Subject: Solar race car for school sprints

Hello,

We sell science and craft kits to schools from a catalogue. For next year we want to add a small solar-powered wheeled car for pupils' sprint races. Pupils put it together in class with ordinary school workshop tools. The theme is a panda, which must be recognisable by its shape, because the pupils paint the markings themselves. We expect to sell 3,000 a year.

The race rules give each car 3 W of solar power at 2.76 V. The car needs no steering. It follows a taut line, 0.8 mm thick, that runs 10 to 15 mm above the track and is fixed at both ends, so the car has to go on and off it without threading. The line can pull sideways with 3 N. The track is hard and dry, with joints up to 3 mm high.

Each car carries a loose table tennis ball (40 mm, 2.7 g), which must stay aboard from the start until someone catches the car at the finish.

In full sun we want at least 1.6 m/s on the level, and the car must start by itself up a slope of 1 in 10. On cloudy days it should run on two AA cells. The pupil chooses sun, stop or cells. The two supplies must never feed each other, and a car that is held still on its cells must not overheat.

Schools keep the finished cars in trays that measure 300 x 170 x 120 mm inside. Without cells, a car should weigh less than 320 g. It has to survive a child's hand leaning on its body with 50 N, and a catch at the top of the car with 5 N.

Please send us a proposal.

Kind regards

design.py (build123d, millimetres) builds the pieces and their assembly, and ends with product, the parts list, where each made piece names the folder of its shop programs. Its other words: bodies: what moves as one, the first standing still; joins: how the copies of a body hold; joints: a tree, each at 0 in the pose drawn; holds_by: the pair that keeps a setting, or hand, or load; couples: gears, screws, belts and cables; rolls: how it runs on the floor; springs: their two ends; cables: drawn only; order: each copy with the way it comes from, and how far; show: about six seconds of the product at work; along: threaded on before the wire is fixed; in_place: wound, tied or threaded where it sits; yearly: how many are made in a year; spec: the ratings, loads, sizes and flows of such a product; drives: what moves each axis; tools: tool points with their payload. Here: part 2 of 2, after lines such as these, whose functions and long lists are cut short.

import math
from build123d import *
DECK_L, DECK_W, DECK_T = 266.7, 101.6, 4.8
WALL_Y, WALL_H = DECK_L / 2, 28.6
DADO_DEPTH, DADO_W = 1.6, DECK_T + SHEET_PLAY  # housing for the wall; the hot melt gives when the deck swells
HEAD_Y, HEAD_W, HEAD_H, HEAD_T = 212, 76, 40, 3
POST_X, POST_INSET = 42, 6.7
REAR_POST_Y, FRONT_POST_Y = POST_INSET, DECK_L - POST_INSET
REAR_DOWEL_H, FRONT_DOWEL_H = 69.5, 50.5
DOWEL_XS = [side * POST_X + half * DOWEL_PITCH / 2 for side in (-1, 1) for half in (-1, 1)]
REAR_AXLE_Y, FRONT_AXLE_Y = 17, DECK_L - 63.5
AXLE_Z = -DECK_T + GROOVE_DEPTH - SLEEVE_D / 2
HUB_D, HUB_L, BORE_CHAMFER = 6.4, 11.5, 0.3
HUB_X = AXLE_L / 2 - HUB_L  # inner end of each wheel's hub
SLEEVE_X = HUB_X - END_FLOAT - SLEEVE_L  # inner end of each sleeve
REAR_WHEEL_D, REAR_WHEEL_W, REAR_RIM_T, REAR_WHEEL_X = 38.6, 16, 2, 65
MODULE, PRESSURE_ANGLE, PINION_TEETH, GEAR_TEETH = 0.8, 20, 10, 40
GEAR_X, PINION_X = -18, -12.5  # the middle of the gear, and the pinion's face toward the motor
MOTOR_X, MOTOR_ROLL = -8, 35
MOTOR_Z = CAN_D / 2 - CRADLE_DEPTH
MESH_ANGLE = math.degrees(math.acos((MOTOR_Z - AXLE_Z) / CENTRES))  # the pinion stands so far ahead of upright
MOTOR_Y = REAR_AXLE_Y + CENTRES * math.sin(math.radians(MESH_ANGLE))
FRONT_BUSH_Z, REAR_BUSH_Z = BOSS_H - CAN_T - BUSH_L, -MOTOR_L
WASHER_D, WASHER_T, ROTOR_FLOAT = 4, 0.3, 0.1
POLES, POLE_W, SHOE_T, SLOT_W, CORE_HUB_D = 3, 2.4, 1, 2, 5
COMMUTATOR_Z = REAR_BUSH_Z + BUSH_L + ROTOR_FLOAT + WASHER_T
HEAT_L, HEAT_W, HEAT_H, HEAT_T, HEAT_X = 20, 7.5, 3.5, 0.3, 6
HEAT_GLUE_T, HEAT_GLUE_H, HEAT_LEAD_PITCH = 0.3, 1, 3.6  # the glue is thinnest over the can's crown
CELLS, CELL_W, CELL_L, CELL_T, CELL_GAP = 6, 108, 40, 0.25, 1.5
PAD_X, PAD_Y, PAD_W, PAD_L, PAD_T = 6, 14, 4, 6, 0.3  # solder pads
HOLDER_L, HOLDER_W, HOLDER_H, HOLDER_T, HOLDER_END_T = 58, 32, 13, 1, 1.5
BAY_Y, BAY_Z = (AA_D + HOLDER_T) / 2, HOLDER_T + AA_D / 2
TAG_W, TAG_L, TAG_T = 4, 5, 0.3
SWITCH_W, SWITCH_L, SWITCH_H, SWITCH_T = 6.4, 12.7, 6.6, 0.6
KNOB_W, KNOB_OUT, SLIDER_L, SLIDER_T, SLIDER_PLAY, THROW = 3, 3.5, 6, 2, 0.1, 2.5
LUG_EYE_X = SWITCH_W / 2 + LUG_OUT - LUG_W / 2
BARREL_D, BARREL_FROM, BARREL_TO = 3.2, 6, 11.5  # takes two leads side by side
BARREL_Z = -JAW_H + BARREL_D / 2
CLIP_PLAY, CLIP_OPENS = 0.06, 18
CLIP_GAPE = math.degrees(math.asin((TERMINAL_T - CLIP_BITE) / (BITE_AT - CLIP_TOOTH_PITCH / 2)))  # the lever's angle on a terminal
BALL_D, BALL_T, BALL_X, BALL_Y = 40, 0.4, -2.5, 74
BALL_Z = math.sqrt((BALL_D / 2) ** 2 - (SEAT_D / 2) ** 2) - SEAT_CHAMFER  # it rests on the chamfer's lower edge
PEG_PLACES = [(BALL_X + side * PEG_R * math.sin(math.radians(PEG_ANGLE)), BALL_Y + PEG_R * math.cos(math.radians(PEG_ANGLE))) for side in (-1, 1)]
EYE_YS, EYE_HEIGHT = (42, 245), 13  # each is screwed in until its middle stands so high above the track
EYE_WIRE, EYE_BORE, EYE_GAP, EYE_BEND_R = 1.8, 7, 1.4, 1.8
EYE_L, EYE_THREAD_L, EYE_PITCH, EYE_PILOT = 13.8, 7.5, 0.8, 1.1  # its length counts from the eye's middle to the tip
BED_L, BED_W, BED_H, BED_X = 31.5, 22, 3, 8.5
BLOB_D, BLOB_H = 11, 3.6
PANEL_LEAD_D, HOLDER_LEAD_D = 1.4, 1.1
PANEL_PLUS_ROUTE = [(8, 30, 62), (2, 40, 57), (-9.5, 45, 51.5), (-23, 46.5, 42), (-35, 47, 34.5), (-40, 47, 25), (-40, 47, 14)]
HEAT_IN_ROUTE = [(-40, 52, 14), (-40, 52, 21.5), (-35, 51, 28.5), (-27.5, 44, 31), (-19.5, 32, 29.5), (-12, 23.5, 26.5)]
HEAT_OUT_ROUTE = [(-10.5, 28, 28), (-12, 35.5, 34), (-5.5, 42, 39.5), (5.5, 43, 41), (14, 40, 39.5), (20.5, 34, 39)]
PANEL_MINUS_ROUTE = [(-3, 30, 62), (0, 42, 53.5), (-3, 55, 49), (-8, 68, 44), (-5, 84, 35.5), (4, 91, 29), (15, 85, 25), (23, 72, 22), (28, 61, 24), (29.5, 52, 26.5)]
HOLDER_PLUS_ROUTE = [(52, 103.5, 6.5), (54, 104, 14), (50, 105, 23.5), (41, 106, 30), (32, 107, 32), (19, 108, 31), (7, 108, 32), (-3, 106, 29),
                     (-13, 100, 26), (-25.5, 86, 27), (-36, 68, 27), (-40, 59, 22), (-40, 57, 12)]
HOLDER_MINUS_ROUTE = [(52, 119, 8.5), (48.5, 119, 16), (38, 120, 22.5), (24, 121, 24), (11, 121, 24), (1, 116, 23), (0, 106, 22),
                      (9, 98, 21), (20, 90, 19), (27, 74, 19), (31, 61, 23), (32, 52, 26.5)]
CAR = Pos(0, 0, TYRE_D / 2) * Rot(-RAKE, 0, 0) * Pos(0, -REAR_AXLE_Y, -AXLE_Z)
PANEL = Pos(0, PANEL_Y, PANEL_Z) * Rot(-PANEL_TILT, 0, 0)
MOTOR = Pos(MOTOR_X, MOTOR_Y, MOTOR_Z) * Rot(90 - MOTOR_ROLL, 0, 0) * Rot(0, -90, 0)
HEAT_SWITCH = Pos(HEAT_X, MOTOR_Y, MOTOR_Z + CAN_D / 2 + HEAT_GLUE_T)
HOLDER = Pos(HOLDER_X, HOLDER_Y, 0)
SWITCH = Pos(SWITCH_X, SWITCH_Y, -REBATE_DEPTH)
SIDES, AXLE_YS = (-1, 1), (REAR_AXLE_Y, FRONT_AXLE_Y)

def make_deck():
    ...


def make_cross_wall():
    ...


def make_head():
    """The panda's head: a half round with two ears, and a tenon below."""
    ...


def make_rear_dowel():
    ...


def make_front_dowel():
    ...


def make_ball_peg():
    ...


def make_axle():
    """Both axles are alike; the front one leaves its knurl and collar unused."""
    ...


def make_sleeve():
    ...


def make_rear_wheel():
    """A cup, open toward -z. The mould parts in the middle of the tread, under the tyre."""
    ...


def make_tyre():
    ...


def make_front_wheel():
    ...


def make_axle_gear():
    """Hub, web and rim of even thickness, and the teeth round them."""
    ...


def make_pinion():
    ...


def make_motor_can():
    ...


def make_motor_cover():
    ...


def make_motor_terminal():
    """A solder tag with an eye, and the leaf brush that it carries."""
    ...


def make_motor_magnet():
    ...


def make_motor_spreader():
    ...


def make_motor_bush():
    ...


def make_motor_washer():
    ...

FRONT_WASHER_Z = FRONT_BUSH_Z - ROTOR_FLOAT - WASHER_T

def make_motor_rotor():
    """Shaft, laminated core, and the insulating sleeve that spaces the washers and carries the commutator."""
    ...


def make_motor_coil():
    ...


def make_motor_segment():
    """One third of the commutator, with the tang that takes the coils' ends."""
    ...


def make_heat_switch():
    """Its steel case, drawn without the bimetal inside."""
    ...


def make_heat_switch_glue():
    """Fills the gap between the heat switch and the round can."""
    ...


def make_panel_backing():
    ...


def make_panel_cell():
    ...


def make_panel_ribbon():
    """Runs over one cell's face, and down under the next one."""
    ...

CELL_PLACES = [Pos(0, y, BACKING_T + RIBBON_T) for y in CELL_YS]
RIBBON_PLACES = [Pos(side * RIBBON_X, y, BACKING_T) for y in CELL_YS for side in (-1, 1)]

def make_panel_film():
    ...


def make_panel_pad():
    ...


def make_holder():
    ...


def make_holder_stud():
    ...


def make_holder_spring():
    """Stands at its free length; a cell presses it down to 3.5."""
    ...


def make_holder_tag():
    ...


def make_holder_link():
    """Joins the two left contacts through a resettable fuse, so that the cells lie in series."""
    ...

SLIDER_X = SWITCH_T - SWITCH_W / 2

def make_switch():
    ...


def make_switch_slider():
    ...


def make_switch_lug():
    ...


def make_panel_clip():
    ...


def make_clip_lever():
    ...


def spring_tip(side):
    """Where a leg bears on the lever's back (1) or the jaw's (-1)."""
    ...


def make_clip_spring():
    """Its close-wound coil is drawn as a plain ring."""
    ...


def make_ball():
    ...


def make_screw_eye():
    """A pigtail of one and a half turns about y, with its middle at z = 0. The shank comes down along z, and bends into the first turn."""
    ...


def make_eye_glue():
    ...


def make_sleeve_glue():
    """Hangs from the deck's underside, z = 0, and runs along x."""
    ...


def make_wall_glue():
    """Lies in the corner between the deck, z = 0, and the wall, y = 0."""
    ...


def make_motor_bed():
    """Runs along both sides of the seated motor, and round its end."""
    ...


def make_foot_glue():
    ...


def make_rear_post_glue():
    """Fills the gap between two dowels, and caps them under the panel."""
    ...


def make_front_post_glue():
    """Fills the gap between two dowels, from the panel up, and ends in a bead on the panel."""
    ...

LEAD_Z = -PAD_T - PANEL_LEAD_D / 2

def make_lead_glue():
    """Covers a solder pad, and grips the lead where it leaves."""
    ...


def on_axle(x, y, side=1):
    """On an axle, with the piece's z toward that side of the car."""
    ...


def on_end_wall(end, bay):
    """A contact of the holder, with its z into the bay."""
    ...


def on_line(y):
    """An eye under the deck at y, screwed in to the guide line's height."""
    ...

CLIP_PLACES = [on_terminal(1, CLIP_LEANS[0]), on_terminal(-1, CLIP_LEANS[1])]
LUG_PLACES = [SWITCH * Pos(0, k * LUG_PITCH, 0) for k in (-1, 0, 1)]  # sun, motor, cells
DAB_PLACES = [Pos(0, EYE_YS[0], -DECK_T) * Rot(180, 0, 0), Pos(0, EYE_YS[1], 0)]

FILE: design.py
if __name__ == "__main__":
    axle, sleeve, rear_wheel, tyre, front_wheel = make_axle(), make_sleeve(), make_rear_wheel(), make_tyre(), make_front_wheel()
    rear_dowel, front_dowel, foot_glue, rear_post_glue, front_post_glue = make_rear_dowel(), make_front_dowel(), make_foot_glue(), make_rear_post_glue(), make_front_post_glue()
    terminal, magnet, bush, washer, coil, segment = make_motor_terminal(), make_motor_magnet(), make_motor_bush(), make_motor_washer(), make_motor_coil(), make_motor_segment()
    cell, ribbon, pad, lead_glue = make_panel_cell(), make_panel_ribbon(), make_panel_pad(), make_lead_glue()
    stud, holder_spring, tag, screw_eye = make_holder_stud(), make_holder_spring(), make_holder_tag(), make_screw_eye()
    panel_clip, clip_lever, clip_spring, lug, peg = make_panel_clip(), make_clip_lever(), make_clip_spring(), make_switch_lug(), make_ball_peg()
    wall_glue, sleeve_glue, eye_glue = make_wall_glue(), make_sleeve_glue(), make_eye_glue()
    assembly = Compound(children=[
        CAR * make_deck(),  # Deck-1
        CAR * Pos(0, WALL_Y, -DADO_DEPTH) * make_cross_wall(),  # Cross wall-1
        *[CAR * Pos(0, WALL_Y, 0) * Rot(0, 0, turn) * Pos(0, DECK_T / 2, 0) * wall_glue for turn in (180, 0)],  # Wall glue
        CAR * Pos(0, HEAD_Y + HEAD_T / 2, 0) * Rot(90, 0, 0) * make_head(),  # Head-1
        *[CAR * Pos(x, REAR_POST_Y, 0) * rear_dowel for x in DOWEL_XS],  # Rear dowel
        *[CAR * Pos(x, FRONT_POST_Y, 0) * front_dowel for x in DOWEL_XS],  # Front dowel
        *[CAR * Pos(side * POST_X, y, 0) * foot_glue for y in (REAR_POST_Y, FRONT_POST_Y) for side in SIDES],  # Foot glue
        *[CAR * Pos(side * POST_X, REAR_POST_Y, 0) * rear_post_glue for side in SIDES],  # Rear post glue
        *[CAR * Pos(side * POST_X, FRONT_POST_Y, 0) * front_post_glue for side in SIDES],  # Front post glue
        *[CAR * Pos(x, y, 0) * peg for x, y in PEG_PLACES],  # Ball peg
        *[CAR * on_line(y) * screw_eye for y in EYE_YS],  # Screw eye
        *[CAR * place * eye_glue for place in DAB_PLACES],  # Eye glue
        *[on_axle(0, y) * axle for y in AXLE_YS],  # Axle
        *[on_axle(side * SLEEVE_X, y, side) * sleeve for y in AXLE_YS for side in SIDES],  # Sleeve
        *[CAR * Pos(side * (SLEEVE_X + DECK_W / 2) / 2, y, -DECK_T) * sleeve_glue for y in AXLE_YS for side in SIDES],  # Sleeve glue
        *[on_axle(side * REAR_WHEEL_X, REAR_AXLE_Y, side) * rear_wheel for side in SIDES],  # Rear wheel
        *[on_axle(side * REAR_WHEEL_X, REAR_AXLE_Y, side) * tyre for side in SIDES],  # Tyre
        *[on_axle(side * (HUB_X + HUB_L / 2), FRONT_AXLE_Y, side) * front_wheel for side in SIDES],  # Front wheel
        on_axle(GEAR_X, REAR_AXLE_Y) * Rot(0, 0, 180 / GEAR_TEETH - MESH_ANGLE) * make_axle_gear(),  # Axle gear-1
        CAR * Pos(PINION_X, MOTOR_Y, MOTOR_Z) * Rot(-MESH_ANGLE, 0, 0) * Rot(0, -90, 0) * make_pinion(),  # Pinion-1
        CAR * Pos(BED_X, MOTOR_Y, 0) * make_motor_bed(),  # Motor bed-1
        CAR * HEAT_SWITCH * make_heat_switch_glue(),  # Heat switch glue-1
        CAR * HEAT_SWITCH * make_heat_switch(),  # Heat switch-1
        CAR * MOTOR * make_motor_can(),  # Motor can-1
        CAR * MOTOR * make_motor_cover(),  # Motor cover-1
        *[CAR * MOTOR * Rot(0, 0, turn) * terminal for turn in (0, 180)],  # Motor terminal
        *[CAR * MOTOR * Rot(0, 0, turn) * magnet for turn in (0, 180)],  # Motor magnet
        CAR * MOTOR * make_motor_spreader(),  # Motor spreader-1
        *[CAR * MOTOR * Pos(0, 0, z) * bush for z in (FRONT_BUSH_Z, REAR_BUSH_Z)],  # Motor bush
        CAR * MOTOR * make_motor_rotor(),  # Motor rotor-1
        *[CAR * MOTOR * Rot(0, 0, k * 360 / POLES) * coil for k in range(POLES)],  # Motor coil
        *[CAR * MOTOR * Rot(0, 0, k * 360 / POLES) * segment for k in range(POLES)],  # Motor segment
        *[CAR * MOTOR * Pos(0, 0, z) * washer for z in (FRONT_WASHER_Z, COMMUTATOR_Z - WASHER_T)],  # Motor washer
        CAR * PANEL * make_panel_backing(),  # Panel backing-1
        CAR * PANEL * make_panel_film(),  # Panel film-1
        *[CAR * PANEL * place * cell for place in CELL_PLACES],  # Panel cell
        *[CAR * PANEL * place * ribbon for place in RIBBON_PLACES],  # Panel ribbon
        *[CAR * PANEL * Pos(side * PAD_X, PAD_Y, 0) * pad for side in SIDES],  # Panel pad
        *[CAR * PANEL * Pos(side * PAD_X, PAD_Y, 0) * lead_glue for side in SIDES],  # Lead glue
        CAR * HOLDER * make_holder(),  # Battery holder-1
        *[CAR * on_end_wall(side, -side) * stud for side in SIDES],  # Holder stud
        *[CAR * on_end_wall(side, side) * holder_spring for side in SIDES],  # Holder spring
        *[CAR * on_end_wall(1, bay) * Pos(0, 0, -HOLDER_END_T) * tag for bay in SIDES],  # Holder tag
        CAR * HOLDER * Pos(-HOLDER_L / 2, 0, BAY_Z) * Rot(0, -90, 0) * make_holder_link(),  # Holder link-1
        CAR * SWITCH * make_switch(),  # Switch-1
        CAR * SWITCH * make_switch_slider(),  # Switch slider-1
        *[CAR * place * lug for place in LUG_PLACES],  # Switch lug
        *[CAR * place * panel_clip for place in CLIP_PLACES],  # Panel clip
        *[CAR * place * Rot(0, CLIP_GAPE, 0) * clip_lever for place in CLIP_PLACES],  # Clip lever
        *[CAR * place * clip_spring for place in CLIP_PLACES],  # Clip spring
        CAR * Pos(BALL_X, BALL_Y, BALL_Z) * make_ball(),  # Ball-1
    ])


def point(x, y, z, frame=Location()):
    return list((CAR * frame * Pos(x, y, z)).position)


def way(x, y, z, frame=Location()):
    return list((Vector(point(x, y, z, frame)) - Vector(point(0, 0, 0, frame))).normalized())


def copies(name, count):
    return [f"{name}-{k + 1}" for k in range(count)]


def lead(d, colour, start, route, end):
    """A lead along its route. start and end are its joints: places on a straight, from the joint outward, and that way."""
    (first, out), (last, back) = start, end
    spots = [Vector(first[-1]), *(Vector(point(*spot)) for spot in route), Vector(last[-1])]
    free = [(list(b), list(((b - a).normalized() + (c - b).normalized()).normalized())) for a, b, c in zip(spots, spots[1:], spots[2:])]
    through = [*((spot, out) for spot in first), *free, *((spot, [-v for v in back]) for spot in reversed(last))]
    return {"d": d, "finish": colour, "through": [["chassis", spot, heading] for spot, heading in through]}


def at_pad(side):
    return [point(side * PAD_X, y, LEAD_Z, PANEL) for y in (PAD_Y, PAD_Y + BLOB_D / 2)], way(0, 1, 0, PANEL)


def at_tag(bay):
    return [point(-TAG_L, 0, -HOLDER_END_T - TAG_T, on_end_wall(1, bay))], way(1, 0, 0)


def at_lug(k):
    return [point(LUG_EYE_X, 0, SWITCH_H / 2, LUG_PLACES[k])], way(0, 0, 1)


def at_heat_switch(side):
    return [point(-HEAT_L / 2, side * HEAT_LEAD_PITCH / 2, HEAT_H / 2, HEAT_SWITCH)], way(-1, 0, 0)


def at_barrel(k, beside=0):
    return [point(x, beside, BARREL_Z, CLIP_PLACES[k]) for x in (BARREL_FROM + 1, BARREL_TO)], way(1, 0, 0, CLIP_PLACES[k])


MOTOR_NAME = "brushed DC motor, size 280, 3 V 3 W"
PANEL_NAME = "solar panel 2.76 V 1.1 A, six cells, with leads"
HOLDER_NAME = "battery holder for 2 x AA, 3 V, with leads and PTC fuse 0.75 A hold, 1.3 A trip"
SWITCH_NAME = "slide switch, single pole, on-off-on with detents, 3 A"
CLIP_NAME = "alligator clip 25 mm, sprung, 3 A"
HEAT_NAME = "bimetal thermal switch 20 x 7.5 x 3.5, opens at 60 C, 5 A, with leads"
GLUE_NAME = "hot-melt glue, EVA resin,"
ROTOR = ["Motor rotor-1", *copies("Motor coil", POLES), *copies("Motor segment", POLES), *copies("Motor washer", 2)]
STATOR = ["Motor can-1", "Motor cover-1", "Motor spreader-1", *copies("Motor terminal", 2), *copies("Motor magnet", 2), *copies("Motor bush", 2)]
SOLAR_PANEL = ["Panel backing-1", "Panel film-1", *copies("Panel cell", CELLS), *copies("Panel ribbon", 2 * CELLS), *copies("Panel pad", 2)]
BATTERY_HOLDER = ["Battery holder-1", "Holder link-1", *copies("Holder stud", 2), *copies("Holder spring", 2), *copies("Holder tag", 2)]
UP, DOWN, LEFT, RIGHT = way(0, 0, 1), way(0, 0, -1), [-1, 0, 0], [1, 0, 0]

product = {
    "name": "Solar sprint car",
    "yearly": 3000,
    "pieces": {
        "Deck": {"folder": "deck", "material": "spruce", "finish": "white paint"},
        "Cross wall": {"folder": "cross_wall", "material": "spruce", "finish": "white paint"},
        "Head": {"folder": "head", "material": "plywood", "finish": "white paint"},
        "Rear dowel": {"folder": "rear_dowel", "material": "bamboo", "finish": "bamboo"},
        "Front dowel": {"folder": "front_dowel", "material": "bamboo", "finish": "bamboo"},
        "Ball peg": {"folder": "ball_peg", "material": "bamboo", "finish": "bamboo"},
        "Axle": {"folder": "axle", "material": "stainless steel 304", "finish": "stainless steel"},
        "Sleeve": {"folder": "sleeve", "material": "PA6", "finish": "#8e908a plastic"},
        "Rear wheel": {"folder": "rear_wheel", "material": "PP", "finish": "black plastic"},
        "Tyre": {"bought": "rubber band No. 81, 50.8 x 12.7 x 0.9", "material": "rubber NR", "finish": "#3f78a8 rubber", "grams": 1.2},
        "Front wheel": {"folder": "front_wheel", "material": "PP", "finish": "black plastic"},
        "Axle gear": {"folder": "axle_gear", "material": "acetal (POM)", "finish": "black plastic"},
        "Pinion": {"folder": "pinion", "material": "PA6", "finish": "black plastic"},
        "Motor can": {"bought": MOTOR_NAME, "material": "steel DC01", "finish": "zinc steel", "grams": 13},
        "Motor cover": {"bought": MOTOR_NAME, "material": "PA6", "finish": "#858b8f plastic", "grams": 1.2},
        "Motor terminal": {"bought": MOTOR_NAME, "material": "brass C260", "finish": "brass", "grams": 0.1},
        "Motor magnet": {"bought": MOTOR_NAME, "material": "ferrite", "finish": "dark grey plastic", "grams": 5.5},  # bare ferrite
        "Motor spreader": {"bought": MOTOR_NAME, "material": "spring steel", "finish": "steel", "grams": 0.2},
        "Motor bush": {"bought": MOTOR_NAME, "material": "sintered bronze", "finish": "bronze", "grams": 0.3},
        "Motor rotor": {"bought": MOTOR_NAME, "material": "electrical steel M400-50A", "finish": "steel", "grams": 10},  # its shaft is hardened steel and its sleeve is plastic
        "Motor coil": {"bought": MOTOR_NAME, "material": "copper", "finish": "copper", "grams": 1.6},
        "Motor segment": {"bought": MOTOR_NAME, "material": "copper", "finish": "copper", "grams": 0.1},
        "Motor washer": {"bought": MOTOR_NAME, "material": "PA6", "finish": "white plastic", "grams": 0.01},
        "Heat switch": {"bought": HEAT_NAME, "material": "steel DC01", "finish": "nickel", "grams": 1.5},
        "Panel backing": {"bought": PANEL_NAME, "material": "FR4", "finish": "#b9bbb6 plastic", "grams": 62},  # bare glass-fibre laminate
        "Panel film": {"bought": PANEL_NAME, "material": "PET", "finish": "clear", "grams": 14},
        "Panel cell": {"bought": PANEL_NAME, "material": "silicon", "finish": "#787e8a plastic", "grams": 2.5},
        "Panel ribbon": {"bought": PANEL_NAME, "material": "copper", "finish": "tin", "grams": 0.08},
        "Panel pad": {"bought": PANEL_NAME, "material": "copper", "finish": "tin", "grams": 0.06},
        "Battery holder": {"bought": HOLDER_NAME, "material": "ABS", "finish": "black plastic", "grams": 6.5},
        "Holder stud": {"bought": HOLDER_NAME, "material": "brass C260", "finish": "nickel", "grams": 0.15},
        "Holder spring": {"bought": HOLDER_NAME, "material": "spring steel", "finish": "nickel", "grams": 0.3},
        "Holder tag": {"bought": HOLDER_NAME, "material": "brass C260", "finish": "nickel", "grams": 0.06},
        "Holder link": {"bought": HOLDER_NAME, "material": "brass C260", "finish": "nickel", "grams": 0.1},  # nickel straps on a polymer chip
        "Switch": {"bought": SWITCH_NAME, "material": "PA6", "finish": "black plastic", "grams": 1},
        "Switch slider": {"bought": SWITCH_NAME, "material": "PA6", "finish": "black plastic", "grams": 0.2},
        "Switch lug": {"bought": SWITCH_NAME, "material": "brass C260", "finish": "tin", "grams": 0.03},
        "Panel clip": {"bought": CLIP_NAME, "material": "steel DC01", "finish": "nickel", "grams": 0.5},
        "Clip lever": {"bought": CLIP_NAME, "material": "steel DC01", "finish": "nickel", "grams": 0.4},
        "Clip spring": {"bought": CLIP_NAME, "material": "spring steel", "finish": "steel", "grams": 0.03},
        "Ball": {"bought": "table tennis ball 40 mm", "material": "ABS", "finish": "#e08a1a plastic", "grams": 2.7},
        "Screw eye": {"bought": "pigtail screw eye 1.8 x 7.5, eye 7", "material": "mild steel S235", "finish": "zinc steel", "grams": 1,
                      "threads": [{"male": True, "d": EYE_WIRE, "pitch": -EYE_PITCH, "from": [0, 0, EYE_L - EYE_THREAD_L], "to": [0, 0, EYE_L]}]},
        "Motor bed": {"bought": GLUE_NAME + " for the motor", "material": "EVA resin", "finish": "#a39e94 plastic", "grams": 1.1},  # translucent, and laid freehand from a gun
        "Heat switch glue": {"bought": GLUE_NAME + " for the heat switch", "material": "EVA resin", "finish": "#b4b2a8 plastic", "grams": 0.07},  # translucent, and laid freehand from a gun
        "Foot glue": {"bought": GLUE_NAME + " for the feet", "material": "EVA resin", "finish": "#b4b2a8 plastic", "grams": 0.15},  # translucent, and laid freehand from a gun
        "Rear post glue": {"bought": GLUE_NAME + " for the rear posts", "material": "EVA resin", "finish": "#bfae84 plastic", "grams": 0.7},  # translucent, and laid freehand from a gun
        "Front post glue": {"bought": GLUE_NAME + " for the front posts", "material": "EVA resin", "finish": "#bfae84 plastic", "grams": 0.3},  # translucent, and laid freehand from a gun
        "Wall glue": {"bought": GLUE_NAME + " for the wall", "material": "EVA resin", "finish": "#a39e94 plastic", "grams": 0.25},  # translucent, and laid freehand from a gun
        "Sleeve glue": {"bought": GLUE_NAME + " for the sleeves", "material": "EVA resin", "finish": "#b4b2a8 plastic", "grams": 0.7},  # translucent, and laid freehand from a gun
        "Eye glue": {"bought": GLUE_NAME + " for the eyes", "material": "EVA resin", "finish": "#b4b2a8 plastic", "grams": 0.07},  # translucent, and laid freehand from a gun
        "Lead glue": {"bought": GLUE_NAME + " for the leads", "material": "EVA resin", "finish": "#b4b2a8 plastic", "grams": 0.2},  # translucent, and laid freehand from a gun
    },
    "bodies": {
        "chassis": ["Deck-1"],
        "rear axle": ["Axle-1", "Axle gear-1", *copies("Rear wheel", 2), *copies("Tyre", 2)],
        "front axle": ["Axle-2", *copies("Front wheel", 2)],
        "rotor": [*ROTOR, "Pinion-1"],
        "slider": ["Switch slider-1"],
        **{f"lever {k}": [f"Clip lever-{k}"] for k in (1, 2)},
    },
    "joins": [
        *[[name, "Deck-1", "glue"] for name in ("Cross wall-1", "Head-1", "Battery holder-1", "Switch-1")],
        *[[name, "Deck-1", "glue"] for name in copies("Rear dowel", 4) + copies("Front dowel", 4) + copies("Ball peg", 2)],
        *[[name, "Deck-1", "glue"] for name in copies("Foot glue", 4) + copies("Sleeve glue", 4) + copies("Wall glue", 2) + copies("Eye glue", 2)],
        *[[f"Sleeve-{k + 1}", f"Sleeve glue-{k + 1}", "glue"] for k in range(4)],
        *[[f"Wall glue-{k}", "Cross wall-1", "glue"] for k in (1, 2)],
        *[[f"Eye glue-{k}", f"Screw eye-{k}", "glue"] for k in (1, 2)],
        *[[f"{end} dowel-{k + 1}", f"{end} post glue-{k // 2 + 1}", "glue"] for end in ("Rear", "Front") for k in range(4)],
        *[[name, "Panel backing-1", "glue"] for name in copies("Rear post glue", 2) + copies("Lead glue", 2)],
        *[[name, "Panel film-1", "glue"] for name in copies("Front post glue", 2)],
        ["Panel film-1", "Panel backing-1", "glue"],  # laminated by the panel's maker
        ["Motor bed-1", "Deck-1", "glue"], ["Motor can-1", "Motor bed-1", "glue"],
        ["Heat switch glue-1", "Motor can-1", "glue"], ["Heat switch-1", "Heat switch glue-1", "glue"],
        ["Pinion-1", "Motor rotor-1", "press"], ["Axle gear-1", "Axle-1", "press"],
        *[[name, "Axle-1", "press"] for name in copies("Rear wheel", 2)],
        *[[name, "Axle-2", "press"] for name in copies("Front wheel", 2)],
        *[[f"Tyre-{k}", f"Rear wheel-{k}", "press"] for k in (1, 2)],  # stretched on
        *[[f"Panel clip-{k}", f"Motor terminal-{k}", "clamp"] for k in (1, 2)],
        ["Ball-1", "Deck-1", "rests"],
    ],
    "joints": [
        {"name": "rear axle", "type": "hinge", "on": "chassis", "moves": "rear axle", "at": point(0, REAR_AXLE_Y, AXLE_Z), "axis": LEFT},
        {"name": "front axle", "type": "hinge", "on": "chassis", "moves": "front axle", "at": point(0, FRONT_AXLE_Y, AXLE_Z), "axis": LEFT},
        {"name": "motor shaft", "type": "hinge", "on": "chassis", "moves": "rotor", "at": point(MOTOR_X, MOTOR_Y, MOTOR_Z), "axis": LEFT},
        {"name": "switch", "type": "slide", "on": "chassis", "moves": "slider", "at": point(SLIDER_X, 0, SWITCH_H / 2, SWITCH), "axis": way(0, 1, 0),
         "range": [-THROW, THROW], "holds_by": ["Switch slider-1", "Switch-1"]},  # back: sun; middle: off; ahead: cells
        *[{"name": f"clip {k + 1}", "type": "hinge", "on": "chassis", "moves": f"lever {k + 1}", "at": point(0, 0, 0, place), "axis": way(0, 1, 0, place),
           "range": [0, CLIP_OPENS], "holds_by": "hand"} for k, place in enumerate(CLIP_PLACES)],  # a thumb opens it, and its spring shuts it
    ],
    "couples": [{"follows": "motor shaft", "drive": "rear axle", "ratio": -GEAR_TEETH / PINION_TEETH, "between": ["Pinion-1", "Axle gear-1"]}],
    "springs": [{"copy": f"Clip spring-{k + 1}", "from": ["chassis", point(*spring_tip(-1), place)], "to": [f"lever {k + 1}", point(*spring_tip(1), place)]}
                for k, place in enumerate(CLIP_PLACES)],
    # On the panel's 1.1 A the motor stalls at 3.4 mN m. It is rated 2 mN m at 3600 rpm, which is 1.9 m/s; the gears lose a tenth.
    "drives": [{"joint": "rear axle", "by": ["Motor can-1", "Motor rotor-1"], "rated": 0.007, "peak": 0.012, "speed": 5400, "brake": False}],
    "tools": [{"on": "Deck-1", "at": point(BALL_X, BALL_Y, BALL_Z), "payload_kg": 0.0027}],
    "rolls": {"along": [0, 1, 0], "wheels": [["rear axle", "Tyre-1"], ["front axle", "Front wheel-1"]], "driven_by": "rear axle"},
    # Sun rail: the panel gives 2.76 V and 1.1 A. Its red lead (0.25 mm2) runs from the plus pad to the switch's rear lug.
    # Battery rail: two AA cells, when fitted, give 3 V through the holder's resettable fuse. Its red lead (0.14 mm2) runs to the switch's front lug.
    # The fuse holds the rated 0.65 A, and trips on the 1.6 A of a stalled motor.
    # Motor: a red lead (0.25 mm2) runs from the switch's middle lug through the heat switch to the near clip; both supplies' black leads are crimped in the far clip.
    # It has no driver or brake, and no sensor but the heat switch, which opens at 60 C. The switch gives it one supply at a time, and in the middle stops the car.
    "cables": [
        lead(PANEL_LEAD_D, "#9c2533 plastic", at_pad(1), PANEL_PLUS_ROUTE, at_lug(0)),
        lead(HOLDER_LEAD_D, "#9c2533 plastic", at_tag(-1), HOLDER_PLUS_ROUTE, at_lug(2)),
        lead(PANEL_LEAD_D, "#9c2533 plastic", at_lug(1), HEAT_IN_ROUTE, at_heat_switch(-1)),
        lead(PANEL_LEAD_D, "#9c2533 plastic", at_heat_switch(1), HEAT_OUT_ROUTE, at_barrel(0)),
        lead(PANEL_LEAD_D, "black plastic", at_pad(-1), PANEL_MINUS_ROUTE, at_barrel(1, HOLDER_LEAD_D / 2)),
        lead(HOLDER_LEAD_D, "black plastic", at_tag(1), HOLDER_MINUS_ROUTE, at_barrel(1, -PANEL_LEAD_D / 2)),
    ],
    "order": [
        {"put": ["Deck-1"]},
        {"put": ["Cross wall-1", "Head-1"], "from": UP, "travel": 20},
        {"put": copies("Wall glue", 2), "in_place": "poured"},
        {"group": "rear axle", "steps": [
            {"put": ["Axle-1"]},
            {"put": ["Axle gear-1"], "from": LEFT, "travel": 65},
            {"put": ["Sleeve-1"], "from": LEFT, "travel": 45},
            {"put": ["Sleeve-2"], "from": RIGHT, "travel": 45},
            {"put": ["Rear wheel-1"], "from": LEFT, "travel": 20},
            {"put": ["Rear wheel-2"], "from": RIGHT, "travel": 20},
            {"put": ["Tyre-1"], "from": LEFT, "travel": 20},
            {"put": ["Tyre-2"], "from": RIGHT, "travel": 20}]},
        {"put": ["@rear axle"], "from": DOWN, "travel": 30},
        {"group": "front axle", "steps": [
            {"put": ["Axle-2"]},
            {"put": ["Sleeve-3"], "from": LEFT, "travel": 45},
            {"put": ["Sleeve-4"], "from": RIGHT, "travel": 45},
            {"put": ["Front wheel-1"], "from": LEFT, "travel": 20},
            {"put": ["Front wheel-2"], "from": RIGHT, "travel": 20}]},
        {"put": ["@front axle"], "from": DOWN, "travel": 30},
        {"put": copies("Sleeve glue", 4), "in_place": "poured"},
        {"group": "motor", "steps": [{"put": STATOR + ROTOR}, {"put": ["Pinion-1"], "from": LEFT, "travel": 15}]},
        {"put": ["@motor"], "from": way(0, 0, 1, Rot(-MESH_ANGLE, 0, 0)), "travel": 30},  # dry, down on the cradle's floor
        {"put": ["Motor bed-1"], "in_place": "poured"},
        {"put": ["Heat switch glue-1"], "in_place": "poured"},
        {"put": ["Heat switch-1"], "from": UP, "travel": 20},
        {"put": copies("Rear dowel", 4) + copies("Front dowel", 4) + copies("Ball peg", 2), "from": UP, "travel": 15},
        {"put": copies("Foot glue", 4), "in_place": "poured"},
        {"put": BATTERY_HOLDER, "from": UP, "travel": 40},
        {"put": ["Switch-1", "Switch slider-1", *copies("Switch lug", 3)], "from": UP, "travel": 20},
        {"put": copies("Screw eye", 2), "from": DOWN, "travel": 12},
        {"put": copies("Eye glue", 2), "in_place": "poured"},
        {"group": "panel", "steps": [{"put": SOLAR_PANEL}, {"put": copies("Lead glue", 2), "in_place": "poured"}]},
        {"put": ["@panel"], "path": [[3 * v for v in way(0, -1, 0, PANEL)], [40 * v for v in UP]]},  # dry, on the rear dowels and into the grooves
        {"put": copies("Rear post glue", 2) + copies("Front post glue", 2), "in_place": "poured"},
        *[{"put": [f"Panel clip-{k + 1}", f"Clip lever-{k + 1}", f"Clip spring-{k + 1}"], "from": way(1, 0, 0, place), "travel": 12} for k, place in enumerate(CLIP_PLACES)],
        {"put": ["Ball-1"], "path": [[17 * v for v in UP], [0, -10, 0], [-100, 0, 0]]},
    ],
    "show": [{"move": {"switch": -THROW}, "seconds": 0.5}, {"move": {"rear axle": 180}, "seconds": 1.2},
             {"move": {"rear axle": 1260}, "seconds": 4, "steady": True}, {"move": {"switch": 0}, "seconds": 0.5}],
    "spec": {"size": [DECK_L, 145, 100], "volts": 2.76, "watts": 3,
             "grams": 259,
             "loads": [{"on": "Deck-1", "newtons": 50, "way": DOWN, "at": point(0, WALL_Y + 30, 0)},  # a hand that leans on the car
                       {"on": "Rear dowel-1", "newtons": 5, "way": [0, 1, 0], "at": point(DOWEL_XS[0], REAR_POST_Y, REAR_DOWEL_H)},  # the catch at the finish
                       {"on": "Screw eye-2", "newtons": 3, "way": RIGHT}]},  # the guide line
}
